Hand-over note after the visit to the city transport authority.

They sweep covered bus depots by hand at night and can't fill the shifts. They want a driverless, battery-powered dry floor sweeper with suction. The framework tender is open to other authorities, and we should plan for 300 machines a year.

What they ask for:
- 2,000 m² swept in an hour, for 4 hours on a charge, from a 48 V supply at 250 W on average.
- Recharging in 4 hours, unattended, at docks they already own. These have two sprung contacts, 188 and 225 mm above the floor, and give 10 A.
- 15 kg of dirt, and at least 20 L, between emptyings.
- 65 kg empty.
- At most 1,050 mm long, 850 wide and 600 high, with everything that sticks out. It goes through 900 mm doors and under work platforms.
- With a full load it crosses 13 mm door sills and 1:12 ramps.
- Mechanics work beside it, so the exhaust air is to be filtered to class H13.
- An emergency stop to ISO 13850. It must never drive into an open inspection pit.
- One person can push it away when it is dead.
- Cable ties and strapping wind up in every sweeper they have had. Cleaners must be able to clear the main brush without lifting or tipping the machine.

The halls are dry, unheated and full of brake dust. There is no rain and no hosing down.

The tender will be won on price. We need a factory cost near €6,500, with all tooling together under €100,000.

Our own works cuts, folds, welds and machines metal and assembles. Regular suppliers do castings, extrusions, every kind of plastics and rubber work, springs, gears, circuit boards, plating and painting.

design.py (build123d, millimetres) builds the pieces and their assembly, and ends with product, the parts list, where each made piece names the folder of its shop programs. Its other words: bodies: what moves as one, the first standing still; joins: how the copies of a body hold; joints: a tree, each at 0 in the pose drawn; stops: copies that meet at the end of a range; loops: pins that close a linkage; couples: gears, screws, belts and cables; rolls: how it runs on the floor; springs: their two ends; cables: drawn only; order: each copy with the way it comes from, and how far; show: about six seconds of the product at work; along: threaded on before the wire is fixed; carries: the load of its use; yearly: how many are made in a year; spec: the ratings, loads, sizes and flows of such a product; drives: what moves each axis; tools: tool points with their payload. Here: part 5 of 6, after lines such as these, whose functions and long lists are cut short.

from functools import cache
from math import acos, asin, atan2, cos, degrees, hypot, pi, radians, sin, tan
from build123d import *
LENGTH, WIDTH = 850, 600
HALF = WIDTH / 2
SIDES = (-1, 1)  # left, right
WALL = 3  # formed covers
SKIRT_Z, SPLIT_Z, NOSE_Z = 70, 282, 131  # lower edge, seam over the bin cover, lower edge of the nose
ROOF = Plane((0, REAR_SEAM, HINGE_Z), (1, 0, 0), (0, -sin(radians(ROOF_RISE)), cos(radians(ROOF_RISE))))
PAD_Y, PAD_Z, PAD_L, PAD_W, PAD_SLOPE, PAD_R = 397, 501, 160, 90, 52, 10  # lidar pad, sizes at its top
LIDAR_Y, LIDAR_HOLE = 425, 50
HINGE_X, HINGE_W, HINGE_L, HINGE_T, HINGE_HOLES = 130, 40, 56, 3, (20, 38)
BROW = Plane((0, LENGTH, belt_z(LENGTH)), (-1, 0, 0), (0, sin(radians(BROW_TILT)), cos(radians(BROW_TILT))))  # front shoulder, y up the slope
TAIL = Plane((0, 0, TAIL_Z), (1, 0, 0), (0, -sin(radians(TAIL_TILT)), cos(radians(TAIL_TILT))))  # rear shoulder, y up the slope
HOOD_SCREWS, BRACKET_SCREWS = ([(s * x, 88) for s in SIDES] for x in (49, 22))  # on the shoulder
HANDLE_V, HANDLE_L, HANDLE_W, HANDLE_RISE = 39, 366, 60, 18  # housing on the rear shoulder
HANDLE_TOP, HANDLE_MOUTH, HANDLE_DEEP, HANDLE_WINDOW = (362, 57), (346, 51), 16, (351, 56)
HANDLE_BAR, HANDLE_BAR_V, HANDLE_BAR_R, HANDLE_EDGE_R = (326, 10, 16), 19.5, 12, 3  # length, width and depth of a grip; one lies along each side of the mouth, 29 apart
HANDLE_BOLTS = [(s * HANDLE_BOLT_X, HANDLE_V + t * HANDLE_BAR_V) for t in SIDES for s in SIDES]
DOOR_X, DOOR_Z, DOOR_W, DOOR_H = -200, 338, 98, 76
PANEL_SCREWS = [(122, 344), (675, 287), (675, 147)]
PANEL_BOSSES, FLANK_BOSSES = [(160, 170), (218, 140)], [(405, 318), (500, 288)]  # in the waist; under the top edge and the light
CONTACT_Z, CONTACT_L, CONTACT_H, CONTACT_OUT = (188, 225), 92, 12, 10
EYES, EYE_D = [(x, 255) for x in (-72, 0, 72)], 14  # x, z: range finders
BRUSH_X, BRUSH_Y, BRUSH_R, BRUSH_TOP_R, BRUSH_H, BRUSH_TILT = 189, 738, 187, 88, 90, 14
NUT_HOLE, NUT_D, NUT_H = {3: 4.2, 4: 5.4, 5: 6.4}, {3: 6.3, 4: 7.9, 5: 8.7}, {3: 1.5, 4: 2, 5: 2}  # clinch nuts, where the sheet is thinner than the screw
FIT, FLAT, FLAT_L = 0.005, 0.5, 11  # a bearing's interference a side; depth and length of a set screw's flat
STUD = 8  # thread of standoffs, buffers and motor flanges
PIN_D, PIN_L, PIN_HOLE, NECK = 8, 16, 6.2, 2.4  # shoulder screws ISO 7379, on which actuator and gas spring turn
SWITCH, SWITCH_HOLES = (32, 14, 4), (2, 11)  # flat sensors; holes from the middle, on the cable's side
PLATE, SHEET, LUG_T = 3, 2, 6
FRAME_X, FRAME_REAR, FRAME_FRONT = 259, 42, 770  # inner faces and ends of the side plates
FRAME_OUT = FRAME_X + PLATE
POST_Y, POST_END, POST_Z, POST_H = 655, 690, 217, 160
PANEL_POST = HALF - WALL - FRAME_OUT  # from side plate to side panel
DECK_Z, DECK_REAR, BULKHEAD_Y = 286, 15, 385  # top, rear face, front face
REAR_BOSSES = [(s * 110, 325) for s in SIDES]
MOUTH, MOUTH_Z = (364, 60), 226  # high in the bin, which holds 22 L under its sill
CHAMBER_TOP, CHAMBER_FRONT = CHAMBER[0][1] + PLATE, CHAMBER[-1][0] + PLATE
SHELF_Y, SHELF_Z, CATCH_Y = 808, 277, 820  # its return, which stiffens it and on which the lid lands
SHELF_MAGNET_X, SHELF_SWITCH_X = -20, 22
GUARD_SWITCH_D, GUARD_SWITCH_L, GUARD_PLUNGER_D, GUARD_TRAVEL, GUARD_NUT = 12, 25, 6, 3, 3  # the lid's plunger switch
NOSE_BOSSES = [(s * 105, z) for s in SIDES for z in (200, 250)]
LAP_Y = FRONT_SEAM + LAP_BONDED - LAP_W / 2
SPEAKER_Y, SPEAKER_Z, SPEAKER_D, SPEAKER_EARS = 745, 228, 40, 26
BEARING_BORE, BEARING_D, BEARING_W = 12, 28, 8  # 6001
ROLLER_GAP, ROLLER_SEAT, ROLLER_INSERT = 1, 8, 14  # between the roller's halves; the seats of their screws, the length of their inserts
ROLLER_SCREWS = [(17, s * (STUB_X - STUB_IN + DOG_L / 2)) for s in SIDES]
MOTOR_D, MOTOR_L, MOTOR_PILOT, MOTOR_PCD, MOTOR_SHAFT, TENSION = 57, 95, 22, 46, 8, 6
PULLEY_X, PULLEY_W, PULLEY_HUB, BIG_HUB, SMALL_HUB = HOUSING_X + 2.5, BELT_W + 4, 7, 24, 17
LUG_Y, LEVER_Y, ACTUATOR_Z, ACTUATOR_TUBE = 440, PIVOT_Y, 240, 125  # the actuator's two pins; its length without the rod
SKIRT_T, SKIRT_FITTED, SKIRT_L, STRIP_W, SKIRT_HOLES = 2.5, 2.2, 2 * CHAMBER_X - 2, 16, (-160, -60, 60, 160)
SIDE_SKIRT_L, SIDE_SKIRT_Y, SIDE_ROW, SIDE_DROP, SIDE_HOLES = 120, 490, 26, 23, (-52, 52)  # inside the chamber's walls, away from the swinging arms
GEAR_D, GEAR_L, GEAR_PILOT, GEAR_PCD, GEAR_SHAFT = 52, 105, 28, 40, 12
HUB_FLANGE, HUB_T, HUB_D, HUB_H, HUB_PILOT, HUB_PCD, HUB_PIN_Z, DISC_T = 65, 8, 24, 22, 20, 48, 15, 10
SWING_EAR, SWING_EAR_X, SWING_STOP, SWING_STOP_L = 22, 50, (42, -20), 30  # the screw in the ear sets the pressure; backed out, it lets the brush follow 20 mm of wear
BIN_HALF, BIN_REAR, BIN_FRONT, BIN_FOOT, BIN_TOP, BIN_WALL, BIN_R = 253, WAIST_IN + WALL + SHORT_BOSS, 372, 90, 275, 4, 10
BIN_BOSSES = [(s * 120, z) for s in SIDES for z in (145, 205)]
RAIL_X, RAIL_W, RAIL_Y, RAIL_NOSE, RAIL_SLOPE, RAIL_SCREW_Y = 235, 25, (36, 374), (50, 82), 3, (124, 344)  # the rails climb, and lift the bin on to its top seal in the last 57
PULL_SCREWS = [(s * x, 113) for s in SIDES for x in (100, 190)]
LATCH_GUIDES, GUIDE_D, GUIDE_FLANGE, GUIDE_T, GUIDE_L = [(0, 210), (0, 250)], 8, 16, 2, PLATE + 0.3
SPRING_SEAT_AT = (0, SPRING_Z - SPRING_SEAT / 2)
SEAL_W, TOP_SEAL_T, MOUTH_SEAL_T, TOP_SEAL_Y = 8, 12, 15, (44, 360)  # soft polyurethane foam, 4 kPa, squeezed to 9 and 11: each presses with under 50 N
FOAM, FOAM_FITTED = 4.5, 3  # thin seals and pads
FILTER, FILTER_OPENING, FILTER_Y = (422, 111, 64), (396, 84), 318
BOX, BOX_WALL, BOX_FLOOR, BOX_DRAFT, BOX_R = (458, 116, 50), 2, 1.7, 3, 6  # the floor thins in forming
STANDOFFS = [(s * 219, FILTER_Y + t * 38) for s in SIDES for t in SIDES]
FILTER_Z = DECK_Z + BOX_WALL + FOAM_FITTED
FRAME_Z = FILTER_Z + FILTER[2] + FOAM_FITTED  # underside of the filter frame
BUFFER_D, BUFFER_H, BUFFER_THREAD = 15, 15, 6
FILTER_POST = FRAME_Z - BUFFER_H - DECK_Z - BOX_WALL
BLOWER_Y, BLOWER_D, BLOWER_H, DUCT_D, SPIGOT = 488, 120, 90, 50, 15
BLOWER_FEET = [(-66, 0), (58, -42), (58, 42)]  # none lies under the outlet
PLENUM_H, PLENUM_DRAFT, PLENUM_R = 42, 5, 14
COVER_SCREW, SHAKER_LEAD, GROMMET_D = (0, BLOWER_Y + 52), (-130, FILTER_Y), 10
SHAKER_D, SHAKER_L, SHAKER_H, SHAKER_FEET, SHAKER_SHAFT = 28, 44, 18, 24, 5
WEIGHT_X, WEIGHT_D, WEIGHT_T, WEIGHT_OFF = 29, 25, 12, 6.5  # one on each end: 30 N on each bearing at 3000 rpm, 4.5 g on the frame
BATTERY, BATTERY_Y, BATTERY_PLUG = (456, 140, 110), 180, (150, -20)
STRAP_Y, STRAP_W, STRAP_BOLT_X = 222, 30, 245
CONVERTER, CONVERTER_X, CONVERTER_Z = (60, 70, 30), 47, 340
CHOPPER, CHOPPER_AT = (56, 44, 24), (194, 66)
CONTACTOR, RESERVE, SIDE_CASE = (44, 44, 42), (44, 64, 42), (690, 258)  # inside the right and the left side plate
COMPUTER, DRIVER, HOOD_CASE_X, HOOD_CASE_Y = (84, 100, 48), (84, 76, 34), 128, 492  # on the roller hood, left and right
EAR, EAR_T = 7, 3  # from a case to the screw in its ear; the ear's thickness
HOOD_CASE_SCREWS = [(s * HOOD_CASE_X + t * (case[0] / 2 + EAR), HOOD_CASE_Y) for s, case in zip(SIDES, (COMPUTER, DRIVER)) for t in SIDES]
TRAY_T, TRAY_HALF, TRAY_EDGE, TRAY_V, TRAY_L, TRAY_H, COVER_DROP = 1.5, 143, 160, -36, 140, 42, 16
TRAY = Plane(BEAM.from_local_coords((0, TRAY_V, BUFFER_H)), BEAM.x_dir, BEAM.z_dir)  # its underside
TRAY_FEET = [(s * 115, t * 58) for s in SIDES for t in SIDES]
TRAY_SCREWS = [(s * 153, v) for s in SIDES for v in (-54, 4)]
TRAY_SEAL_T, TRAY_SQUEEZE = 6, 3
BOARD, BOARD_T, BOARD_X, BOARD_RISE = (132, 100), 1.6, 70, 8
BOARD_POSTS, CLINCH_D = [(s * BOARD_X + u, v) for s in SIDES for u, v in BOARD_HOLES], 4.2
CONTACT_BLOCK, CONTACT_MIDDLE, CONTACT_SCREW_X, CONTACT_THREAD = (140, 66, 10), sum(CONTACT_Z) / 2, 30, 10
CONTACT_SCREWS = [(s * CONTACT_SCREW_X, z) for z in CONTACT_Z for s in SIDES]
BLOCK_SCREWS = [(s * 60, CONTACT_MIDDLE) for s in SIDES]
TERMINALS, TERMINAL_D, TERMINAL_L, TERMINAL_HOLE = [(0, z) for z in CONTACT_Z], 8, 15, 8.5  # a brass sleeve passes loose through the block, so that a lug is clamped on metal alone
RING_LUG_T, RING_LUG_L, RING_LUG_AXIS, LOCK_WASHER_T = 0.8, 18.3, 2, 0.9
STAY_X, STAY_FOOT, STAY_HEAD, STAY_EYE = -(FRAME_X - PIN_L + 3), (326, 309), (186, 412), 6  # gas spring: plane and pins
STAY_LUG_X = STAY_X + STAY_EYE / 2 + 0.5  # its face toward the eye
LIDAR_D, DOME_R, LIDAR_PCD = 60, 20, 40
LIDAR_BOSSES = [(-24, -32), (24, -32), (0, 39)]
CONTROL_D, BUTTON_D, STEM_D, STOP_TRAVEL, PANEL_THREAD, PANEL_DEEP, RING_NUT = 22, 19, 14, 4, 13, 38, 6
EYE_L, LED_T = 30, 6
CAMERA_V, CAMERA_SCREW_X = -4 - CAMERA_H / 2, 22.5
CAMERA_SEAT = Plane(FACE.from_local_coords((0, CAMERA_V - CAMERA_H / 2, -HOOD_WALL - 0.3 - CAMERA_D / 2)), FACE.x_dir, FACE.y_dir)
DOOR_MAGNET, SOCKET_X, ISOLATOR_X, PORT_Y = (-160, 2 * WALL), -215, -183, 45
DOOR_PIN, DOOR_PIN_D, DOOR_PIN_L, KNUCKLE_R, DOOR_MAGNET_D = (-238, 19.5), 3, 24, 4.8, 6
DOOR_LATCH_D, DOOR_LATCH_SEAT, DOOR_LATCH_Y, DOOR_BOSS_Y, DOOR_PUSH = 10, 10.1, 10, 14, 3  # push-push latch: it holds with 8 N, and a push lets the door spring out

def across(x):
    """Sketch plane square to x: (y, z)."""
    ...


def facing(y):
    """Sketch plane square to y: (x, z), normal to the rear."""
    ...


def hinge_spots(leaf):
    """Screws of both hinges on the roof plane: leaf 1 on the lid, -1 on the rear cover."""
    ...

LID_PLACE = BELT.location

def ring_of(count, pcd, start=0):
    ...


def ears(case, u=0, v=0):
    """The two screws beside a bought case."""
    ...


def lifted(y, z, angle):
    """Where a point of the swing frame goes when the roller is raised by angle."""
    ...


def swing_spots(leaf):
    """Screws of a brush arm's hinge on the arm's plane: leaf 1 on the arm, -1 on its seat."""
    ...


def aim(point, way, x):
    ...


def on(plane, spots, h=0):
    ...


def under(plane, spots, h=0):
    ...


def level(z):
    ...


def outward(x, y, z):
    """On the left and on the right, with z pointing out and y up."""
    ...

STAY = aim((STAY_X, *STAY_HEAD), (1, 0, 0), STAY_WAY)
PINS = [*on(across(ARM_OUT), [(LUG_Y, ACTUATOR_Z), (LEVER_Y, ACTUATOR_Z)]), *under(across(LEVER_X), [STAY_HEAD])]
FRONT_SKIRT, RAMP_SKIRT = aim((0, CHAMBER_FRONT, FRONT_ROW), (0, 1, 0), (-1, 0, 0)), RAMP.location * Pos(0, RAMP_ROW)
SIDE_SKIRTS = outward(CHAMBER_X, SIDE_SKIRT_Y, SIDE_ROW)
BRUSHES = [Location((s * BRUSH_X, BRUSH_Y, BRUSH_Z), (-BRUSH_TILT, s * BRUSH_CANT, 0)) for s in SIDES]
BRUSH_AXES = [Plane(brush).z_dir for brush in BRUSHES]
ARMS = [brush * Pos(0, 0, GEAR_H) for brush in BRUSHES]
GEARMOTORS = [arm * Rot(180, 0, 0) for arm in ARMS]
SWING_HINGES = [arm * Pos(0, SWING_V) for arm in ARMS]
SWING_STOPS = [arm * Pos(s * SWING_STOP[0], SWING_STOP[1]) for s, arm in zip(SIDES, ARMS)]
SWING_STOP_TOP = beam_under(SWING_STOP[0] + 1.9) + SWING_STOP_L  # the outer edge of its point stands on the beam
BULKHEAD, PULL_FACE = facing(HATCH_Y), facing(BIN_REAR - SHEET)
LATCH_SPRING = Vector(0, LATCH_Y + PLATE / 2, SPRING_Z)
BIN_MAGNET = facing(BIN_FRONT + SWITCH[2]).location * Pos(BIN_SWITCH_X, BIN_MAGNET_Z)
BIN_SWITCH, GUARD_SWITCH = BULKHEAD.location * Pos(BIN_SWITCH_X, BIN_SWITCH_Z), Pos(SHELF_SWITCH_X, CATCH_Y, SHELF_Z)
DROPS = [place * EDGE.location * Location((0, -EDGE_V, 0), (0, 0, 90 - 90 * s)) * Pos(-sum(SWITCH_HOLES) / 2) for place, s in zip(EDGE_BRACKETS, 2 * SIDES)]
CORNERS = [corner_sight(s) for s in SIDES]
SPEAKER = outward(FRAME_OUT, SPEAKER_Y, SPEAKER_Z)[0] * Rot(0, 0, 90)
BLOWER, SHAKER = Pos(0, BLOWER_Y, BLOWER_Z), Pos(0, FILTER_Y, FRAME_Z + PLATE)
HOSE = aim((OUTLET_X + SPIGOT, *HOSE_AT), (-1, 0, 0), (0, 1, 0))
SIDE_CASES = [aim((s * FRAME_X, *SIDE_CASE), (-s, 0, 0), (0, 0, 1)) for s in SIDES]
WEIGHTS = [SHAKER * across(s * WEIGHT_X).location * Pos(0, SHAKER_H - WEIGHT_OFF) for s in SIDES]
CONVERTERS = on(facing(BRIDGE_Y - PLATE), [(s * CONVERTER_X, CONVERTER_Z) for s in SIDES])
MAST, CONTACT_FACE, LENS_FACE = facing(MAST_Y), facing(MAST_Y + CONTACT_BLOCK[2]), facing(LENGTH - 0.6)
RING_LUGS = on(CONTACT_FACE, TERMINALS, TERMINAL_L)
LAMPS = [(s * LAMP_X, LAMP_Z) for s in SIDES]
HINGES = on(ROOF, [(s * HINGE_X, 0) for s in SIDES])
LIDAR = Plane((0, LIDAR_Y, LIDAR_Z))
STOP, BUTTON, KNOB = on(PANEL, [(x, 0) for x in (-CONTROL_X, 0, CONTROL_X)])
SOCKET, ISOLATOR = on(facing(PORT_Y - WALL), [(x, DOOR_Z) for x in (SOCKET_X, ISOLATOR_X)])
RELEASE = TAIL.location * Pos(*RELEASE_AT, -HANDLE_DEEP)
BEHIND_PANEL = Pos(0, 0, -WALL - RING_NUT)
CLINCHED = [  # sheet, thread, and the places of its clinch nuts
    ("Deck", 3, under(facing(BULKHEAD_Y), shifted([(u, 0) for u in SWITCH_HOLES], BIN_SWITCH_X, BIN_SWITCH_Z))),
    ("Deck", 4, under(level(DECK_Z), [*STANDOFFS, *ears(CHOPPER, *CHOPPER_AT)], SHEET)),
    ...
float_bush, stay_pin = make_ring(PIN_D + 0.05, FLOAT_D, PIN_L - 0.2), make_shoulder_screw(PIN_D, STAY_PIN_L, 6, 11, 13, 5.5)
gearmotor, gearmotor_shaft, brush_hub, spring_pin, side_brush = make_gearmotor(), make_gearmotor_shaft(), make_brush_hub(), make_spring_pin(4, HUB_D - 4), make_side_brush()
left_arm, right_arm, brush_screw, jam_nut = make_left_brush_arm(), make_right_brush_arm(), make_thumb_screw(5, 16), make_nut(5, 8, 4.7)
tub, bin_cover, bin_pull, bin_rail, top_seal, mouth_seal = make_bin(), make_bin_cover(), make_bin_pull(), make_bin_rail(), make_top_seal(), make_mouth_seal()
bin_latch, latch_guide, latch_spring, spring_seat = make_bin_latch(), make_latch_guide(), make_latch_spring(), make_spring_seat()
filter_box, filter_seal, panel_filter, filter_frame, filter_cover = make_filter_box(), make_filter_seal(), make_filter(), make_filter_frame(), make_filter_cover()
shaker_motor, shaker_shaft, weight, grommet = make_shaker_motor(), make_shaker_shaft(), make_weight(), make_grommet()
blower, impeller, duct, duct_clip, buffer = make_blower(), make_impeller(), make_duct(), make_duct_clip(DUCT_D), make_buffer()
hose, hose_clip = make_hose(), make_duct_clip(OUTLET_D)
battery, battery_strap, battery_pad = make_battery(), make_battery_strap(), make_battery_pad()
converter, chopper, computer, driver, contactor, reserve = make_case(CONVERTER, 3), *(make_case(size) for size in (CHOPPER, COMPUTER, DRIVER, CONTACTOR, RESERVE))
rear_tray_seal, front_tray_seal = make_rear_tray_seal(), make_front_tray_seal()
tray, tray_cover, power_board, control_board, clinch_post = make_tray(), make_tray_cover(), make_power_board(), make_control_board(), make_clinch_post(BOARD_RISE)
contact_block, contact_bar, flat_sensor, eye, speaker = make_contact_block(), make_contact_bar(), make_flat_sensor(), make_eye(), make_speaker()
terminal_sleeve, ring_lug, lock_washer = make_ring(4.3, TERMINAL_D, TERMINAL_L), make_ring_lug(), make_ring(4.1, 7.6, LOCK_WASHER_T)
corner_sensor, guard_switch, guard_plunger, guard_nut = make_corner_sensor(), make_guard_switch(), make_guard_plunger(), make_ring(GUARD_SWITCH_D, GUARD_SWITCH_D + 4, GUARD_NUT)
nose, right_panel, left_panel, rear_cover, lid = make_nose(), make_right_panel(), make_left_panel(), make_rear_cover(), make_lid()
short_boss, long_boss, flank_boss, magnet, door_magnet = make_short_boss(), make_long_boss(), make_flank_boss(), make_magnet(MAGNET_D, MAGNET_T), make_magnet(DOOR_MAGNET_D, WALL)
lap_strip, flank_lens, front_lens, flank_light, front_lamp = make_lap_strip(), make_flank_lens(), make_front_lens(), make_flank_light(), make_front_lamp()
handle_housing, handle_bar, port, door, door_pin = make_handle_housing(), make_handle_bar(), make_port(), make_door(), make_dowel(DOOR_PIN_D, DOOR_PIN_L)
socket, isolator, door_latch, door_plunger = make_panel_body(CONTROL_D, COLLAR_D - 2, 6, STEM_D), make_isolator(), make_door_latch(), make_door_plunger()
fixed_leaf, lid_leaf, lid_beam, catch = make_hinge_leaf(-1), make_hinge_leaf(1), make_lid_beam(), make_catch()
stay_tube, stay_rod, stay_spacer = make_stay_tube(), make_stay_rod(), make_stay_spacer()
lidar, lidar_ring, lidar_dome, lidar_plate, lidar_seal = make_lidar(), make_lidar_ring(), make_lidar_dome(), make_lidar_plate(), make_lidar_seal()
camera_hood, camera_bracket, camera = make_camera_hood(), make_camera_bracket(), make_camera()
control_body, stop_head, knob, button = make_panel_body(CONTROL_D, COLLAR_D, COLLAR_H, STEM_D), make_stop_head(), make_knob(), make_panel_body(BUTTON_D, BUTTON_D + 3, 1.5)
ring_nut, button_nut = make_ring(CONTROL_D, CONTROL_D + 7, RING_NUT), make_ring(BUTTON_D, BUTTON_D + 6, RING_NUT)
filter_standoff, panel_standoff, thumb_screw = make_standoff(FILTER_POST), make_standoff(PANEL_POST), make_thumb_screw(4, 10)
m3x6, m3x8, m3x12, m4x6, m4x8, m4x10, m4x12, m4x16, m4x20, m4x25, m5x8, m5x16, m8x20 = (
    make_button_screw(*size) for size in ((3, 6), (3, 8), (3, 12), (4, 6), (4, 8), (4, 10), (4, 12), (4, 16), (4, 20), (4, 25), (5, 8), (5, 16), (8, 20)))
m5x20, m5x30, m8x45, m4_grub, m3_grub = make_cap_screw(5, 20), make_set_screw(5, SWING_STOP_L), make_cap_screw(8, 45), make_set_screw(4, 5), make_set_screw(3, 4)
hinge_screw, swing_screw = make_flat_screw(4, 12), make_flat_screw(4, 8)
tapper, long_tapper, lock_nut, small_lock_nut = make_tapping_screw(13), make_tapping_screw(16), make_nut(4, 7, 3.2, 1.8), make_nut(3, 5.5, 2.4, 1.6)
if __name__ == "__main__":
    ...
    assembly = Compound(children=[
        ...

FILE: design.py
        *[place * Pos(u, 0, SKIRT_FITTED + SHEET) * m4x8 for place in (FRONT_SKIRT, RAMP_SKIRT) for u in SKIRT_HOLES],  # Skirt screw
        *[place * Pos(u, 0, SHEET) * m4x8 for place in SIDE_SKIRTS for u in SIDE_HOLES],  # Side skirt screw

        ARMS[0] * left_arm,  # Left brush arm-1
        ARMS[1] * right_arm,  # Right brush arm-1
        *[place * fixed_leaf for place in SWING_HINGES],  # Beam leaf
        *[place * lid_leaf for place in SWING_HINGES],  # Arm leaf
        *[arm * Pos(*spot, HINGE_T) * swing_screw for leaf in (-1, 1) for arm in ARMS for spot in swing_spots(leaf)],  # Swing screw
        *[place * Pos(0, 0, SWING_STOP_TOP) * m5x30 for place in SWING_STOPS],  # Height screw
        *[place * Pos(0, 0, SWING_EAR) * jam_nut for place in SWING_STOPS],  # Height nut
        *[place * gearmotor for place in GEARMOTORS],  # Gearmotor
        *[place * gearmotor_shaft for place in GEARMOTORS],  # Gearmotor shaft
        *[place * Pos(*spot, PLATE) * m5x8 for place in GEARMOTORS for spot in ring_of(4, GEAR_PCD, 45)],  # Gearmotor screw
        *[place * Pos(0, 0, BRUSH_H) * brush_hub for place in BRUSHES],  # Brush hub
        *[place * Pos(0, 0, BRUSH_H + HUB_PIN_Z) * Rot(0, 90, 0) * spring_pin for place in BRUSHES],  # Spring pin
        *[place * side_brush for place in BRUSHES],  # Side brush
        *[place * Pos(*spot, BRUSH_H - DISC_T) * Rot(180, 0, 0) * brush_screw for place in BRUSHES for spot in ring_of(3, HUB_PCD, 90)],  # Brush screw

        Location() * tub,  # Bin-1
        Location() * bin_cover,  # Bin cover-1
        *[place * short_boss for place in on(facing(BIN_REAR), BIN_BOSSES)],  # Bin boss
        *[place * tapper for place in under(facing(BIN_REAR), BIN_BOSSES, BIN_WALL)],  # Bin screw
        Location() * bin_pull,  # Bin pull-1
        *[place * m4x12 for place in on(facing(BIN_REAR), PULL_SCREWS, SHEET)],  # Pull screw
        *[place * lock_nut for place in under(facing(BIN_REAR), PULL_SCREWS, BIN_WALL)],  # Pull nut
        PULL_FACE.location * bin_latch,  # Bin latch-1
        Pos(LATCH_SPRING) * latch_spring,  # Latch spring-1
        PULL_FACE.location * Pos(*SPRING_SEAT_AT) * spring_seat,  # Spring seat-1
        PULL_FACE.location * Pos(*SPRING_SEAT_AT, PLATE) * m4x16,  # Seat screw-1
        *[place * latch_guide for place in on(PULL_FACE, LATCH_GUIDES)],  # Latch guide
        *[place * m4x20 for place in on(PULL_FACE, LATCH_GUIDES, GUIDE_L + GUIDE_T)],  # Latch screw
        *[place * lock_nut for place in under(facing(BIN_REAR), [*LATCH_GUIDES, SPRING_SEAT_AT], BIN_WALL)],  # Latch nut
        BIN_MAGNET * flat_sensor,  # Switch magnet-1
        *[BIN_MAGNET * Pos(u, 0) * Rot(180, 0, 0) * m3x12 for u in SWITCH_HOLES],  # Magnet screw

        *[BIN_MAGNET * Pos(u, 0, SWITCH[2] + BIN_WALL) * small_lock_nut for u in SWITCH_HOLES],  # Magnet nut
        *[across(s * RAIL_X - RAIL_W / 2).location * bin_rail for s in SIDES],  # Bin rail
        *[place * tapper for place in under(level(SKIRT_Z), [(s * RAIL_X, y) for s in SIDES for y in RAIL_SCREW_Y])],  # Rail screw
        Pos(0, 0, DECK_Z - SHEET - TOP_SEAL_T) * top_seal,  # Top seal-1
        BULKHEAD.location * Pos(0, MOUTH_Z) * mouth_seal,  # Mouth seal-1
        Pos(SHELF_MAGNET_X, CATCH_Y, SHELF_Z) * magnet,  # Magnet-1
        BIN_SWITCH * flat_sensor,  # Bin switch-1
        GUARD_SWITCH * guard_switch,  # Guard switch-1
        GUARD_SWITCH * guard_plunger,  # Guard plunger-1
        GUARD_SWITCH * Pos(0, 0, -SHEET - GUARD_NUT) * guard_nut,  # Guard nut-1
        *[place * flat_sensor for place in DROPS],  # Drop sensor
        *[place * Pos(u, 0, SWITCH[2]) * m3x8 for place in (BIN_SWITCH, *DROPS) for u in SWITCH_HOLES],  # Sensor screw

        Pos(0, FILTER_Y, DECK_Z) * filter_box,  # Filter box-1
        *[place * filter_standoff for place in on(level(DECK_Z), STANDOFFS, BOX_WALL)],  # Filter standoff
        *[place * buffer for place in on(level(FRAME_Z), STANDOFFS, -BUFFER_H)],  # Filter buffer
        *[Pos(0, FILTER_Y, z) * filter_seal for z in (DECK_Z + BOX_FLOOR, FRAME_Z - FOAM)],  # Filter seal
        Pos(0, FILTER_Y, FILTER_Z) * panel_filter,  # Filter-1
        Pos(0, 0, FRAME_Z) * filter_frame,  # Filter frame-1
        Pos(0, 0, FRAME_Z + PLATE) * filter_cover,  # Filter cover-1
        Pos(*SHAKER_LEAD, FRAME_Z + PLATE + PLENUM_H) * grommet,  # Grommet-1
        *[place * thumb_screw for place in on(level(FRAME_Z), [*STANDOFFS, COVER_SCREW], PLATE + BOX_WALL)],  # Thumb screw
        SHAKER * shaker_motor,  # Shaker motor-1
        SHAKER * shaker_shaft,  # Shaker shaft-1
        *[SHAKER * Pos(0, s * SHAKER_FEET, EAR_T) * m4x8 for s in SIDES],  # Shaker screw
        *[place * weight for place in WEIGHTS],  # Weight
        *[SHAKER * Pos(s * WEIGHT_X, 0, SHAKER_H + SHAKER_SHAFT / 2 - FLAT + 4) * m3_grub for s in SIDES],  # Weight screw
        BLOWER * blower,  # Blower-1
        BLOWER * impeller,  # Impeller-1
        BLOWER * Pos(0, 0, BLOWER_H) * duct,  # Duct-1
        BLOWER * Pos(0, 0, BLOWER_H + SPIGOT / 2) * duct_clip,  # Duct clip-1
        HOSE * hose,  # Exhaust hose-1
        HOSE * Pos(0, 0, SPIGOT / 2) * hose_clip,  # Hose clip-1
        *[BLOWER * Pos(*spot, -BUFFER_H) * buffer for spot in BLOWER_FEET],  # Blower buffer
        *[BLOWER * Pos(*spot, SHEET) * m4x6 for spot in BLOWER_FEET],  # Blower screw

        Pos(0, BATTERY_Y, DECK_Z) * battery,  # Battery-1
        Pos(0, STRAP_Y, DECK_Z) * battery_strap,  # Battery strap-1
        Pos(0, STRAP_Y, DECK_Z + BATTERY[2] + FOAM_FITTED - FOAM) * battery_pad,  # Battery pad-1
        *[Pos(s * STRAP_BOLT_X, STRAP_Y, DECK_Z + SHEET) * m5x8 for s in SIDES],  # Strap screw
        CONVERTERS[0] * converter,  # Logic converter-1
        CONVERTERS[1] * converter,  # Motor converter-1
        *[place * Pos(*spot, EAR_T) * m3x6 for place in CONVERTERS for spot in ears(CONVERTER)],  # Converter screw
        Pos(*CHOPPER_AT, DECK_Z) * chopper,  # Brake chopper-1
        Pos(-HOOD_CASE_X, HOOD_CASE_Y, CHAMBER_TOP) * computer,  # Computer-1
        Pos(HOOD_CASE_X, HOOD_CASE_Y, CHAMBER_TOP) * driver,  # Roller driver-1
        *[place * m4x8 for place in (*on(level(DECK_Z), ears(CHOPPER, *CHOPPER_AT), EAR_T), *on(level(CHAMBER_TOP), HOOD_CASE_SCREWS, EAR_T))],  # Case screw
        SIDE_CASES[0] * reserve,  # Reserve pack-1
        SIDE_CASES[1] * contactor,  # Contactor-1
        *[place * Pos(*spot, EAR_T) * m4x8 for place in SIDE_CASES for spot in ears(CONTACTOR)],  # Side case screw
        *[place * buffer for place in on(TRAY, TRAY_FEET, -BUFFER_H)],  # Tray buffer
        TRAY.location * tray,  # Tray-1
        *[place * m4x6 for place in on(TRAY, TRAY_FEET, TRAY_T)],  # Tray screw
        *[place * clinch_post for place in on(TRAY, BOARD_POSTS)],  # Board post
        TRAY.location * Pos(-BOARD_X, 0, BOARD_RISE) * control_board,  # Control board-1
        TRAY.location * Pos(BOARD_X, 0, BOARD_RISE) * power_board,  # Power board-1
        *[place * m3x6 for place in on(TRAY, BOARD_POSTS, BOARD_RISE + BOARD_T)],  # Board screw
        TRAY.location * facing(TRAY_SEAL_T - TRAY_L / 2).location * rear_tray_seal,  # Rear tray seal-1
        TRAY.location * facing(TRAY_L / 2).location * front_tray_seal,  # Front tray seal-1
        TRAY.location * Pos(0, 0, TRAY_H) * tray_cover,  # Tray cover-1
        *[place * m4x6 for place in on(TRAY, TRAY_SCREWS, TRAY_H + TRAY_T)],  # Tray cover screw
        CONTACT_FACE.location * Pos(0, CONTACT_MIDDLE) * contact_block,  # Contact block-1
        *[place * contact_bar for place in under(CONTACT_FACE, [(0, z) for z in CONTACT_Z])],  # Contact bar
        *[place * m4x16 for place in on(MAST, CONTACT_SCREWS)],  # Contact screw
        *[place * terminal_sleeve for place in on(CONTACT_FACE, TERMINALS)],  # Terminal sleeve
        *[place * ring_lug for place in RING_LUGS],  # Ring lug
        *[place * Pos(0, 0, RING_LUG_T) * lock_washer for place in RING_LUGS],  # Terminal washer
        *[place * Pos(0, 0, RING_LUG_T + LOCK_WASHER_T) * m4x25 for place in RING_LUGS],  # Terminal screw
        *[place * tapper for place in on(MAST, BLOCK_SCREWS, SHEET)],  # Contact block screw
        SPEAKER * speaker,  # Speaker-1
        *[SPEAKER * Pos(s * SPEAKER_EARS, 0, EAR_T) * m3x6 for s in SIDES],  # Speaker screw

        Location() * nose,  # Nose-1
        *[place * short_boss for place in under(MAST, NOSE_BOSSES)],  # Nose boss
        *[place * tapper for place in on(MAST, NOSE_BOSSES, SHEET)],  # Nose screw
        *[across(x).location * Pos(LAP_Y, POST_Z) * lap_strip for x in (WALL - HALF, HALF - 2 * WALL)],  # Lap strip
        *[place * eye for place in under(facing(LENGTH - WALL), EYES)],  # Range finder
        *[sight.location * corner_sensor for sight in CORNERS],  # Corner sensor
        *[place * front_lens for place in on(LENS_FACE, LAMPS)],  # Front lens
        *[place * front_lamp for place in on(LENS_FACE, LAMPS, WALL)],  # Front lamp
        Location() * left_panel,  # Left panel-1
        Location() * right_panel,  # Right panel-1
        *[across(x).location * flank_lens for x in (-HALF, HALF - WALL)],  # Flank lens
        *[across(x).location * flank_light for x in (WALL - HALF, HALF - WALL - LED_T)],  # Flank light
        *[outward(FRAME_OUT, *spot)[side] * long_boss for side in (0, 1) for spot in PANEL_BOSSES],  # Panel boss
        *[outward(FRAME_OUT, *spot)[side] * flank_boss for side in (0, 1) for spot in FLANK_BOSSES],  # Flank boss
        *[outward(FRAME_X, *spot)[side] * Rot(180, 0, 0) * tapper for side in (0, 1) for spot in PANEL_BOSSES + FLANK_BOSSES],  # Panel boss screw
        *[place * panel_standoff for place in outward(FRAME_OUT, *PANEL_SCREWS[0])],  # Panel standoff
        *[outward(HALF, *spot)[side] * m4x12 for side in (0, 1) for spot in PANEL_SCREWS],  # Panel screw
        Location() * rear_cover,  # Rear cover-1
        *[place * short_boss for place in on(facing(DECK_REAR), REAR_BOSSES)],  # Rear boss
        *[place * tapper for place in under(facing(DECK_REAR), REAR_BOSSES, SHEET)],  # Rear screw
        TAIL.location * Pos(0, HANDLE_V) * handle_housing,  # Handle housing-1
        *[TAIL.location * Location((0, HANDLE_V + s * HANDLE_BAR_V, -HANDLE_DEEP), (90, 0, 0)) * handle_bar for s in SIDES],  # Handle bar
        *[place * m5x16 for place in under(TAIL, HANDLE_BOLTS, HANDLE_DEEP + WALL + PLATE)],  # Handle bolt
        RELEASE * button,  # Release button-1
        RELEASE * Pos(0, 0, -PLATE) * BEHIND_PANEL * button_nut,  # Release nut-1
        Location() * port,  # Port-1
        Location() * door,  # Door-1
        *[aim((*DOOR_PIN, DOOR_Z + s * (DOOR_H / 2 + 4)), (0, 0, -s), (1, 0, 0)) * door_pin for s in SIDES],  # Door pin
        facing(DOOR_MAGNET[1]).location * Pos(DOOR_MAGNET[0], DOOR_Z) * door_magnet,  # Door magnet-1
        facing(DOOR_LATCH_Y).location * Pos(DOOR_MAGNET[0], DOOR_Z) * door_latch,  # Door latch-1
        aim((*DOOR_MAGNET, DOOR_Z), (0, 1, 0), (1, 0, 0)) * door_plunger,  # Door plunger-1
        SOCKET * socket,  # Charging socket-1
        SOCKET * BEHIND_PANEL * ring_nut,  # Charging socket nut-1
        ISOLATOR * isolator,  # Isolator-1
        ISOLATOR * BEHIND_PANEL * ring_nut,  # Isolator nut-1

        LID_PLACE * lid,  # Lid-1
        *[place * fixed_leaf for place in HINGES],  # Fixed leaf
        *[place * lid_leaf for place in HINGES],  # Lid leaf
        *[place * hinge_screw for leaf in (-1, 1) for place in on(ROOF, hinge_spots(leaf), HINGE_T)],  # Hinge screw
        ROOF.location * lid_beam,  # Lid beam-1
        STAY * stay_tube,  # Gas spring tube-1
        STAY * stay_rod,  # Gas spring rod-1
        *[place * stay_spacer for place in (*on(across(-FRAME_X), [STAY_FOOT]), PINS[2])],  # Stay spacer
        *[place * stay_pin for place in under(across(STAY_LUG_X), [STAY_FOOT])],  # Stay pin
        LIDAR.location * lidar,  # Lidar-1
        Pos(0, LIDAR_Y, PAD_Z) * lidar_ring,  # Lidar ring-1
        Pos(0, LIDAR_Y, PAD_Z) * lidar_dome,  # Lidar dome-1
        Pos(0, LIDAR_Y, PAD_Z - WALL - FOAM) * lidar_seal,  # Lidar seal-1
        LIDAR.location * lidar_plate,  # Lidar plate-1
        *[place * m3x6 for place in under(LIDAR, ring_of(4, LIDAR_PCD, 45), PLATE)],  # Lidar screw
        *[place * long_boss for place in on(LIDAR, LIDAR_BOSSES)],  # Lidar boss
        *[place * tapper for place in under(LIDAR, LIDAR_BOSSES, PLATE)],  # Lidar plate screw
        BROW.location * camera_hood,  # Camera hood-1
        Location() * camera_bracket,  # Camera bracket-1
        *[place * m4x10 for place in under(BROW, BRACKET_SCREWS, WALL + SHEET)],  # Bracket screw
        CAMERA_SEAT.location * camera,  # Camera-1
        *[place * m3x6 for place in under(CAMERA_SEAT, [(s * CAMERA_SCREW_X, 0) for s in SIDES], SHEET)],  # Camera screw
        Location() * catch,  # Catch-1
        *[place * long_tapper for place in under(BROW, HOOD_SCREWS, WALL + SHEET)],  # Camera hood screw
        STOP * control_body,  # Stop button-1
        STOP * stop_head,  # Stop head-1
        STOP * BEHIND_PANEL * ring_nut,  # Stop nut-1
        KNOB * control_body,  # Mode switch-1
        KNOB * knob,  # Mode knob-1
        KNOB * BEHIND_PANEL * ring_nut,  # Mode nut-1
        BUTTON * button,  # Start button-1
        BUTTON * BEHIND_PANEL * button_nut,  # Start nut-1
    ])


# ======================================================================== Product
STEEL, STRONG_STEEL, BAR_ALLOY, SHEET_ALLOY = "mild steel S235", "structural steel S355", "aluminium 6061-T6", "aluminium 5052-H32"
BODY_PAINT, FRAME_PAINT = "#4b4b4d paint", "black paint"
LEFT, RIGHT, REAR, FRONT, BELOW, ABOVE = (-1, 0, 0), (1, 0, 0), (0, -1, 0), (0, 1, 0), (0, 0, -1), (0, 0, 1)


def xyz(point):
    return [round(v, 3) + 0.0 for v in point]


def made(names, material, finish, folder=None):
    return {name: {"folder": folder or name.lower().replace(" ", "_"), "material": material, "finish": finish} for name in names.split(", ")}


def standard(names, size, finish=None):
    return {name: {"bought": size, **({"finish": finish} if finish else {})} for name in names.split(", ")}


def bought(names, sold_as, material, finish, grams, threads=(), **words):
    return {name: {"bought": sold_as, "material": material, "finish": finish, "grams": grams, **({"threads": list(threads)} if threads else {}), **words} for name in names.split(", ")}


def thread(male, d, start, end, pitch=None):
    return {"male": male, "d": d, "pitch": pitch or {3: 0.5, 4: 0.7, 5: 0.8, 6: 1, 10: 1.5}[d], "from": xyz(start), "to": xyz(end)}


def tapped(d, spots, deep):
    return [thread(False, d, (*spot, 0), (*spot, deep)) for spot in spots]


def panel_thread(d):
    return [thread(True, d, (0, 0, -PANEL_THREAD), (0, 0, 0), 1)]


def ring_thread(d, high=RING_NUT):
    return [thread(False, d, (0, 0, 0), (0, 0, high), 1)]


def standoff_threads(length):
    return [thread(True, 4, (0, 0, 0), (0, 0, -STUD)), thread(False, 4, (0, 0, length), (0, 0, length - STUD - 2))]


def pulley_thread(bore, hub):
    return [thread(False, 4, *((0, -d / 2, PULLEY_W + PULLEY_HUB / 2) for d in (bore, hub)))]


def copies(text):
    """'Pin 1-3, Lid' stands for Pin-1, Pin-2, Pin-3 and Lid-1."""
    names = []
    for item in text.split(", "):
        name, _, span = item.rpartition(" ") if item[-1].isdigit() else (item, "", "1")
        first, _, last = span.partition("-")
        names += [f"{name}-{n}" for n in range(int(first), int(last or first) + 1)]
    return names


def joined(how, *pairs):
    """Each pair of lists is joined copy by copy; a single copy is joined to all of the other list."""
    joins = []
    for a, b in (map(copies, pair) for pair in pairs):
        joins += [[a[i % len(a)], b[i % len(b)], how] for i in range(max(len(a), len(b)))]
    return joins


def joint(name, kind, parent, at, axis, **words):
    return {"name": name, "type": kind, "on": parent, "moves": name, "at": xyz(at), "axis": xyz(axis), **words}


def put(text, way=None, travel=40):
    names = [text] if text.startswith("@") else copies(text)
    return {"put": names, **({"from": xyz(Vector(way).normalized()), "travel": travel} if way is not None else {})}


def led(text, *moves):
    return {**put(text), "path": [xyz(move) for move in moves]}


def group(name, *steps):
    return {"group": name, "steps": list(steps)}


def clinch_lots():
    """For each row of CLINCHED: its sheet, its nuts, and the side from which they are pressed in."""
    names, last = {3: "Small clinch nut", 4: "Clinch nut", 5: "Large clinch nut"}, dict.fromkeys(NUT_HOLE, 0)
    for sheet, d, places in CLINCHED:
        first, last[d] = last[d] + 1, last[d] + len(places)
        yield sheet, f"{names[d]} {first}-{last[d]}", Plane(places[0]).z_dir


def with_nuts(name, way=None, travel=40):
    """Two steps: a sheet gets its clinch nuts, and is put in."""
    return [group(name, put(name), *[put(nuts, side, 10) for sheet, nuts, side in clinch_lots() if sheet == name]), put(f"@{name}", way, travel)]


def stroke(angle):
    """The actuator's, with the roller raised by angle."""
    return (Vector(*lifted(LEVER_Y, ACTUATOR_Z, angle)) - Vector(LUG_Y, ACTUATOR_Z)).length - (LEVER_Y - LUG_Y)


def left_right(left, right, travel=40, way=1):
    """Two steps, one from each side; with way -1, from the middle."""
    return [put(left, (-way, 0, 0), travel), put(right, (way, 0, 0), travel)]


def cartridge(n, out):
    """A stub in its bearings and housing, built on the bench."""
    inner, outer = 2 * n - 1, 2 * n
    return group(f"cartridge {n}", put(f"Bearing housing {n}"), put(f"Outer ring {inner}, Inner ring {inner}", out), put(f"Outer ring {outer}, Inner ring {outer}", out),
                 put(f"Stub {n}", -Vector(out), 60), put(f"Circlip {n}", out))


def brush_arm(n, name):
    """An arm gets its motor, hinge and height screw on the bench, is hinged to its seat, and gets its hub."""
    up = BRUSH_AXES[n - 1]
    return [group(name, put(name), put(f"Gearmotor {n}, Gearmotor shaft {n}", up), put(f"Gearmotor screw {4 * n - 3}-{4 * n}", -up),
                  put(f"Beam leaf {n}, Arm leaf {n}", up), put(f"Swing screw {2 * n + 3}-{2 * n + 4}", up), put(f"Height nut {n}", up), put(f"Height screw {n}", up)),
            led(f"@{name}", up * 40, (0, 0, 150)), put(f"Swing screw {2 * n - 1}-{2 * n}", up), put(f"Brush hub {n}", -up),
            led(f"Spring pin {n}", Plane(BRUSHES[n - 1]).x_dir * (3 - 2 * n) * 2 * HUB_D, (0, 0, -150))]


def brush_on_hub(n):
    down = -BRUSH_AXES[n - 1]
    return [led(f"Side brush {n}", down * 6, (0, 30, -120)), put(f"Brush screw {3 * n - 2}-{3 * n}", down)]


def side_panel(n, name, out):
    inside, pair = -Vector(out), f"{2 * n - 1}-{2 * n}"
    return [group(name, put(name), put(f"Flank lens {n}", inside), put(f"Flank light {n}", inside), put(f"Panel boss {pair}, Flank boss {pair}", inside)),
            put(f"Panel standoff {n}", out), put(f"@{name}", out, 80), put(f"Panel screw {3 * n - 2}-{3 * n}", out),
            led(f"Panel boss screw {4 * n - 3}-{4 * n - 2}", inside * 100, (0, 0, -200)), led(f"Panel boss screw {4 * n}", inside * 20, (0, FLANK_BOSSES[0][0] - FLANK_BOSSES[1][0], 0), (0, 0, -330)),
            led(f"Panel boss screw {4 * n - 1}", inside * 20, (0, 0, -330))]


HUB_MOTOR = "hub servo motor 6 inch with drive, encoder, enable input, spring-applied brake with a 24 V release input, and tyre, 48 V 5.5 A, 8.5 N m, IP65"
CASTOR = "swivel castor, stem or bolt hole 50 x 18, M10 x 15, 40 kg"
BEARING = "sealed ball bearing 6001-2RS, 12 x 28 x 8"
ROLLER_MOTOR = "brushless motor 57 mm with Hall sensors, 48 V 150 W, 2250 rpm, 0.64 N m"
GEARMOTOR = "planetary gear motor 52 mm with shaft seal, 24 V 35 W, 110 rpm, 2.7 N m"
LIFTER = "electric linear actuator 24 V 12 W, 200 N, 10 mm/s, stroke 25, self-locking, with end switches and slotted rod eye"
FAN = "brushless suction motor with centrifugal fan and driver, 48 V 150 W, 12000 rpm"
SHAKER_MOTOR = "dc vibration motor 28 mm with foot and a shaft at each end, on two 625 ball bearings, 24 V 8 W, 3000 rpm"
HINGE = "surface hinge 40 x 56, stainless, white coated"
SWING_HINGE = "surface hinge 40 x 56, stainless"
PUSH_LATCH = "magnetic push-push latch 10 x 35, ABS body, 8 N"
GAS_SPRING = "gas spring 6/15 with 8 mm eyes, stroke 100, length 265, 150 N"
LIDAR_UNIT = "dome lidar, 32 lines, 12 V 8 W"
STOP_UNIT = "emergency stop button 22 mm, twist release, 2 NC"
MODE_UNIT = "rotary selector switch 22 mm, 3 latching positions, 24 V 2 A"
START_UNIT = "flush push button 19 mm, 24 V"
RELEASE_UNIT = "flush push button 19 mm, spring return, normally open, 24 V 2 A"
SOCKET_UNIT = "charging socket 22 mm, 2 poles, 60 V 15 A, with a break contact that the plug opens, 30 V 1 A"
GUARD_UNIT = "sealed plunger switch 12 mm, normally open, 3 mm travel, 2 N, 30 V 1 A, IP67"
ISOLATOR_UNIT = "battery isolator switch 22 mm, 60 V 50 A"

PIECES = {
    **made("Lid, Rear cover, Bin cover, Nose, Left panel, Right panel", "ABS", BODY_PAINT),
    **made("Deck, Left side plate, Right side plate, Deck rib, Bridge, Roller hood, Chamber wall, Deflector, Lug, Stay lug, Strike, Brush beam, Panel post, Edge bracket", STEEL, FRAME_PAINT),
    **made("Cross tube, Gusset, Hinge seat, Roller hatch, Motor arm, Lever arm, Cross shaft", STEEL, FRAME_PAINT),
    **made("Long strip, Short strip, Left brush arm, Right brush arm, Bin pull, Bin latch, Spring seat, Weight, Battery strap, Catch, Camera bracket", STEEL, "zinc steel"),
    **made("Tip bracket, Lid beam", STRONG_STEEL, "zinc steel"),
    **made("Latch spring", "stainless steel 304", "stainless steel"),
    **made("Stub", "stainless steel 303", "stainless steel"),
    **made("Wheel block, Wheel cap, Bearing housing, Brush hub", BAR_ALLOY, "aluminium"),
    **made("Handle bar", BAR_ALLOY, FRAME_PAINT),
    **made("Filter frame, Tray, Tray cover, Lidar plate", SHEET_ALLOY, "aluminium"),
    **made("Front skirt, Ramp skirt, Side skirt", "rubber NBR", "black rubber"),
    **made("Top seal, Mouth seal, Filter seal, Battery pad, Lidar seal, Rear tray seal, Front tray seal", "foam", "dark grey foam"),
    **made("Bin", "HDPE", "dark grey plastic"),
    **made("Bin rail, Latch guide, Contact block, Stay spacer", "acetal (POM)", "black plastic"),
    **made("Belt guard, Filter box, Filter cover, Port", "ABS", "black plastic"),
    **made("Bin boss, Nose boss, Rear boss", "ABS", "black plastic", "short_boss"),
    **made("Panel boss, Lidar boss", "ABS", "black plastic", "long_boss"),
    **made("Flank boss, Lap strip", "ABS", "black plastic"),
    **made("Flank lens, Front lens", "acrylic", "#f4f4ff plastic"),
    **made("Handle housing, Camera hood", "ABS", BODY_PAINT),
    **made("Door", "PA12", BODY_PAINT),
    **made("Contact bar", "brass C360", "nickel"),
    **made("Power board, Control board", "FR4", "green plastic"),

    **standard("Housing screw, Guard screw, Converter screw, Board screw, Speaker screw, Lidar screw, Camera screw", "ISO7380 M3x6"),
    **standard("Sensor screw", "ISO7380 M3x8"),
    **standard("Magnet screw", "ISO7380 M3x12"),
    **standard("Blower screw, Tray screw, Tray cover screw", "ISO7380 M4x6"),
    **standard("Skirt screw, Side skirt screw, Shaker screw, Case screw, Side case screw", "ISO7380 M4x8"),
    **standard("Panel screw", "ISO7380 M4x12", "blackened steel"),
    **standard("Motor screw, Bracket screw", "ISO7380 M4x10"),
    **standard("Pull screw", "ISO7380 M4x12"),
    **standard("Contact screw, Seat screw", "ISO7380 M4x16"),
    **standard("Latch screw", "ISO7380 M4x20"),
    **standard("Terminal screw", "ISO7380 M4x25"),
    **standard("Tip screw, Gearmotor screw, Strap screw", "ISO7380 M5x8"),
    **standard("Handle bolt", "ISO7380 M5x16"),
    **standard("Block bolt", "ISO7380 M8x20"),
    **standard("Roller screw", "ISO4762 M5x20"),
    **standard("Height screw", "ISO4026 M5x30"),
    **standard("Cap bolt", "ISO4762 M8x45"),
    **standard("Swing screw", "ISO10642 M4x8"),
    **standard("Hinge screw", "ISO10642 M4x12", "stainless steel"),
    **standard("Pulley screw", "ISO4026 M4x5"),
    **standard("Weight screw", "ISO4026 M3x4"),
    **standard("Bin screw, Rail screw, Contact block screw, Nose screw, Panel boss screw, Rear screw, Lidar plate screw", "TAPPING 4.2x13"),
    **standard("Camera hood screw", "TAPPING 4.2x16"),
    **standard("Door pin", "ISO2338 3x24"),
    **standard("Height nut", "ISO4032 M5"),
    **standard("Magnet nut", "ISO10511 M3"),
    **standard("Latch nut, Pull nut", "ISO10511 M4"),
    **standard("Pin nut", "ISO7040 M6"),
    **standard("Castor nut", "ISO7040 M10"),
    **standard("Small clinch nut", "CLINCH M3"),
    **standard("Clinch nut", "CLINCH M4"),
    **standard("Large clinch nut", "CLINCH M5"),
    **standard("Board post", "STANDOFF M3x8"),
    **standard("Guard post", "STANDOFF M3x30"),
    **standard("Magnet", "MAGNET 20x5"),
    **standard("Door magnet", "MAGNET 6x3"),
    **bought("Outer ring", BEARING, "bearing steel 100Cr6", "steel", 14),
    **bought("Inner ring", BEARING, "bearing steel 100Cr6", "steel", 7),
    **bought("Pin", "shoulder screw 8 x 16, M6, ISO 7379, 12.9", "alloy steel 12.9", "blackened steel", 13.5, [thread(True, 6, (0, 0, -NECK), (0, 0, -11))]),
    **bought("Stay pin", "shoulder screw 8 x 20, M6, ISO 7379, 12.9", "alloy steel 12.9", "blackened steel", 15, [thread(True, 6, (0, 0, -NECK), (0, 0, -11))]),
    **bought("Float bush", "plain bush 8 x 10 x 16, plastic", "filled pa6 with solid lubricant", "dark grey plastic", 0.6),
    **bought("Pivot screw", "shoulder screw 12 x 10, M10, ISO 7379, 12.9", "alloy steel 12.9", "blackened steel", 31, [thread(True, 10, (0, 0, -NECK), (0, 0, -16))]),
    **bought("Pivot bush", "flanged plain bush 12 x 14 x 9, flange 20, plastic", "filled pa6 with solid lubricant", "dark grey plastic", 0.8),
    **bought("Circlip", "shaft circlip DIN 471 12 x 1, groove 11.5 x 1.1", "spring steel", "blackened steel", 0.5, flexible=True),
    **bought("Spring pin", "roll pin 4 x 20", "spring steel", "blackened steel", 1.2),
    **bought("Terminal sleeve", "round spacer 8 x 4.3 x 15, brass, nickel plated", "brass", "nickel", 4.5),
    **bought("Ring lug", "insulated ring lug for an M4 stud, crimped on 1.5 mm2", "copper, tinned", "tin", 0.8),
    **bought("Terminal washer", "spring lock washer M4, DIN 127 B, 4.1 x 7.6 x 0.9", "zinc steel", "zinc steel", 0.2),
    **bought("Hatch screw", "knurled thumb screw M5 x 10, low, head 20 x 4", "stainless steel 303", "stainless steel", 11, [thread(True, 5, (0, 0, 0), (0, 0, -10))]),

    **bought("Thumb screw", "knurled thumb screw M4 x 10, with collar, head 16 x 9.5", "stainless steel 303", "stainless steel", 8.5, [thread(True, 4, (0, 0, 0), (0, 0, -10))]),
    **bought("Brush screw", "knurled thumb screw M5 x 16, with collar and locking patch, head 20 x 11.5", "stainless steel 303", "stainless steel", 16, [thread(True, 5, (0, 0, 0), (0, 0, -16))]),
    **bought("Filter standoff", "male-female hexagon standoff M4 x 55 + 8, 7 across flats, brass", "brass", "brass", 20, standoff_threads(FILTER_POST)),
    **bought("Panel standoff", "male-female hexagon standoff M4 x 35 + 8, 7 across flats, brass", "brass", "brass", 13, standoff_threads(PANEL_POST)),
    **bought("Blower buffer, Tray buffer, Filter buffer", "rubber buffer mount 15 x 15 M4, stud 8 mm and tapped hole", "zinc steel", "black rubber", 7.6,
             [thread(True, 4, (0, 0, 0), (0, 0, -STUD)), thread(False, 4, (0, 0, BUFFER_H), (0, 0, BUFFER_H - BUFFER_THREAD))]),
    **bought("Window trim", "rubber edge trim, U section for 3 mm sheet", "rubber", "black rubber", 1.5),
    **bought("Lead trim", "rubber edge trim, U section for 2 mm sheet", "rubber", "black rubber", 0.7),
    **bought("Duct clip", "worm-drive hose clip 40 to 60, band 9", "stainless steel 304", "stainless steel", 18),
    **bought("Hose clip", "worm-drive hose clip 32 to 50, band 9", "stainless steel 304", "stainless steel", 16),
    **bought("Grommet", "rubber grommet for a 10 mm hole, 10 x 7, 2 mm panel", "rubber", "black rubber", 0.6),

    **bought("Hub stator", HUB_MOTOR, "steel", "steel", 1600),
    **bought("Hub rotor", HUB_MOTOR, "aluminium", "#2b2b2d paint", 1300),
    **bought("Tyre", HUB_MOTOR, "rubber", "#6c6c6e rubber", 220),
    **bought("Castor head", CASTOR, "zinc steel", "zinc steel", 37, [thread(True, 10, (0, 0, 0), (0, 0, 15))]),
    **bought("Castor fork", CASTOR, "zinc steel", "#555557 paint", 57),
    **bought("Castor wheel", CASTOR, "rubber", "#5a5a5c rubber", 32),
    **bought("Roller half", "half shell of a split roller brush, 360 long, nylon tufts on a PP core with brass inserts", "PP", "#2a2a2a plastic", 450,
             [thread(False, 5, (-x, ROLLER_GAP / 2, z), (-x, ROLLER_INSERT, z)) for x, z in ROLLER_SCREWS]),
    **bought("Roller motor", ROLLER_MOTOR, "steel", "black paint", 850, tapped(4, ring_of(4, MOTOR_PCD, 45), -STUD)),
    **bought("Roller motor shaft", ROLLER_MOTOR, "steel C45", "steel", 300),
    **bought("Big pulley", "timing pulley HTD 5M without flanges, 48 teeth, 9 mm belt, bore 12", "aluminium 6061", "aluminium", 155, pulley_thread(BEARING_BORE, BIG_HUB)),
    **bought("Small pulley", "timing pulley HTD 5M, 16 teeth, 9 mm belt, bore 8", "aluminium 6061", "aluminium", 18, pulley_thread(MOTOR_SHAFT, SMALL_HUB)),
    **bought("Belt", "timing belt round-tooth 5 mm, 9 wide, endless, 575 long, 115 teeth", "rubber", "black rubber", 17, flexible=True),
    **bought("Actuator", LIFTER, "aluminium", "aluminium", 380),
    **bought("Actuator rod", LIFTER, "stainless steel", "chrome", 90),
    **bought("Gearmotor", GEARMOTOR, "steel", "grey paint", 950, tapped(5, ring_of(4, GEAR_PCD, 45), -STUD)),
    **bought("Gearmotor shaft", GEARMOTOR, "steel C45", "steel", 250),
    **bought("Beam leaf", SWING_HINGE, "stainless steel 304", "stainless steel", 36),
    **bought("Arm leaf", SWING_HINGE, "stainless steel 304", "stainless steel", 30),
    **bought("Side brush", "side brush 375 x 90, nylon bristles on a PP disc", "PA6", "#3c3c3e plastic", 450),
    **bought("Blower", FAN, "aluminium", "aluminium", 950),
    **bought("Impeller", FAN, "aluminium", "aluminium", 200),
    **bought("Duct", "rubber bellows duct 50 x 70 with sealing lip", "rubber", "black rubber", 60),
    **bought("Exhaust hose", "rubber air hose 38 x 3, 205 long", "rubber", "black rubber", 90),
    **bought("Filter", "pleated panel filter 422 x 111 x 64, H13", "PP", "#e8e4d8 plastic", 450),
    **bought("Shaker motor", SHAKER_MOTOR, "steel", "zinc steel", 100),
    **bought("Shaker shaft", SHAKER_MOTOR, "steel C45", "steel", 30),

    **bought("Battery", "battery pack LiFePO4 48 V 25 Ah with protection board, thermistor, 50 A fuse, a charging port fused at 15 A and a 150 W heater fed from that port", "ABS", "#1f4f8f plastic", 12000),
    **bought("Contactor", "sealed dc contactor with arc blow-out, 100 V 100 A, coil 24 V 4 W", "PA6", "black plastic", 190),
    **bought("Reserve pack", "NiMH standby pack 24 V 0.6 Ah with its own trickle charger and fuse", "ABS", "#1f4f8f plastic", 280),
    **bought("Logic converter", "dc converter 48 V to 12 V, 10 A, 120 W", "aluminium", "aluminium", 280),
    **bought("Motor converter", "dc converter 48 V to 24 V, 10 A, 240 W", "aluminium", "aluminium", 280),
    **bought("Brake chopper", "brake chopper with resistor, 48 V, 100 W", "aluminium", "aluminium", 150),
    **bought("Computer", "fanless navigation computer with radio and inertial sensor, 12 V 25 W", "aluminium", "#202022 paint", 750),
    **bought("Roller driver", "brushless motor driver 48 V, 10 A", "aluminium", "#202022 paint", 300),
    **bought("Guard switch", GUARD_UNIT, "PBT", "yellow plastic", 6, panel_thread(GUARD_SWITCH_D)),
    **bought("Guard plunger", GUARD_UNIT, "acetal (POM)", "black plastic", 0.6),
    **bought("Guard nut", GUARD_UNIT, "PBT", "grey plastic", 0.4, ring_thread(GUARD_SWITCH_D, GUARD_NUT)),
    **bought("Bin switch", "flat reed switch, 30 V 0.5 A, closes within 12 mm of its magnet", "PBT", "yellow plastic", 6),
    **bought("Switch magnet", "actuating magnet in a flat housing", "PBT", "yellow plastic", 6),
    **bought("Drop sensor", "flat optical distance sensor, 5 V 0.2 W", "PC", "black plastic", 6),
    **bought("Corner sensor", "optical distance sensor 10 mm, range 600, 5 V 0.2 W", "PC", "black plastic", 4),
    **bought("Range finder", "infrared range finder 14 mm, 5 V 0.2 W", "PC", "black plastic", 8),
    **bought("Speaker", "speaker 40 mm, 8 ohm 3 W", "steel", "black paint", 35),
    **bought("Flank light", "LED module, 24 V 3 W", "PC", "white plastic", 30),
    **bought("Front lamp", "LED module, 24 V 2 W", "PC", "white plastic", 14),
    **bought("Door latch", PUSH_LATCH, "ABS", "black plastic", 4),
    **bought("Door plunger", PUSH_LATCH, "steel", "nickel", 3),
    **bought("Charging socket", SOCKET_UNIT, "PA6", "black plastic", 30, panel_thread(CONTROL_D)),
    **bought("Charging socket nut", SOCKET_UNIT, "PA6", "grey plastic", 3, ring_thread(CONTROL_D)),
    **bought("Isolator", ISOLATOR_UNIT, "PA6", "red plastic", 45, panel_thread(CONTROL_D)),
    **bought("Isolator nut", ISOLATOR_UNIT, "PA6", "grey plastic", 3, ring_thread(CONTROL_D)),

    **bought("Fixed leaf", HINGE, "stainless steel 304", "#e6e6e6 paint", 36),
    **bought("Lid leaf", HINGE, "stainless steel 304", "#e6e6e6 paint", 30),
    **bought("Gas spring tube", GAS_SPRING, STEEL, "black paint", 70),
    **bought("Gas spring rod", GAS_SPRING, "steel C35", "chrome", 36),
    **bought("Lidar", LIDAR_UNIT, "aluminium", "#202022 paint", 200, tapped(3, ring_of(4, LIDAR_PCD, 45), 6)),
    **bought("Lidar ring", LIDAR_UNIT, "aluminium", "chrome", 5),
    **bought("Lidar dome", LIDAR_UNIT, "glass", "#86aed2 plastic", 35),
    **bought("Camera", "depth camera 90 x 25 x 25, USB, 5 V 2 W", "aluminium", "#202022 paint", 75, tapped(3, [(s * CAMERA_SCREW_X, 0) for s in SIDES], 5)),
    **bought("Stop button", STOP_UNIT, "PA6", "black plastic", 35, panel_thread(CONTROL_D)),
    **bought("Stop head", STOP_UNIT, "PA6", "#b5121b plastic", 9),
    **bought("Stop nut", STOP_UNIT, "PA6", "grey plastic", 3, ring_thread(CONTROL_D)),
    **bought("Mode switch", MODE_UNIT, "PA6", "black plastic", 35, panel_thread(CONTROL_D)),
    **bought("Mode knob", MODE_UNIT, "PA6", "#6a6a6c plastic", 8),
    **bought("Mode nut", MODE_UNIT, "PA6", "grey plastic", 3, ring_thread(CONTROL_D)),
    **bought("Start button", START_UNIT, "PA6", "#333335 plastic", 18, panel_thread(BUTTON_D)),
    **bought("Start nut", START_UNIT, "PA6", "grey plastic", 3, ring_thread(BUTTON_D)),
    **bought("Release button", RELEASE_UNIT, "PA6", "#333335 plastic", 18, panel_thread(BUTTON_D)),
    **bought("Release nut", RELEASE_UNIT, "PA6", "grey plastic", 3, ring_thread(BUTTON_D)),
}

CASTOR_NAMES = ("left", "right", "tip")
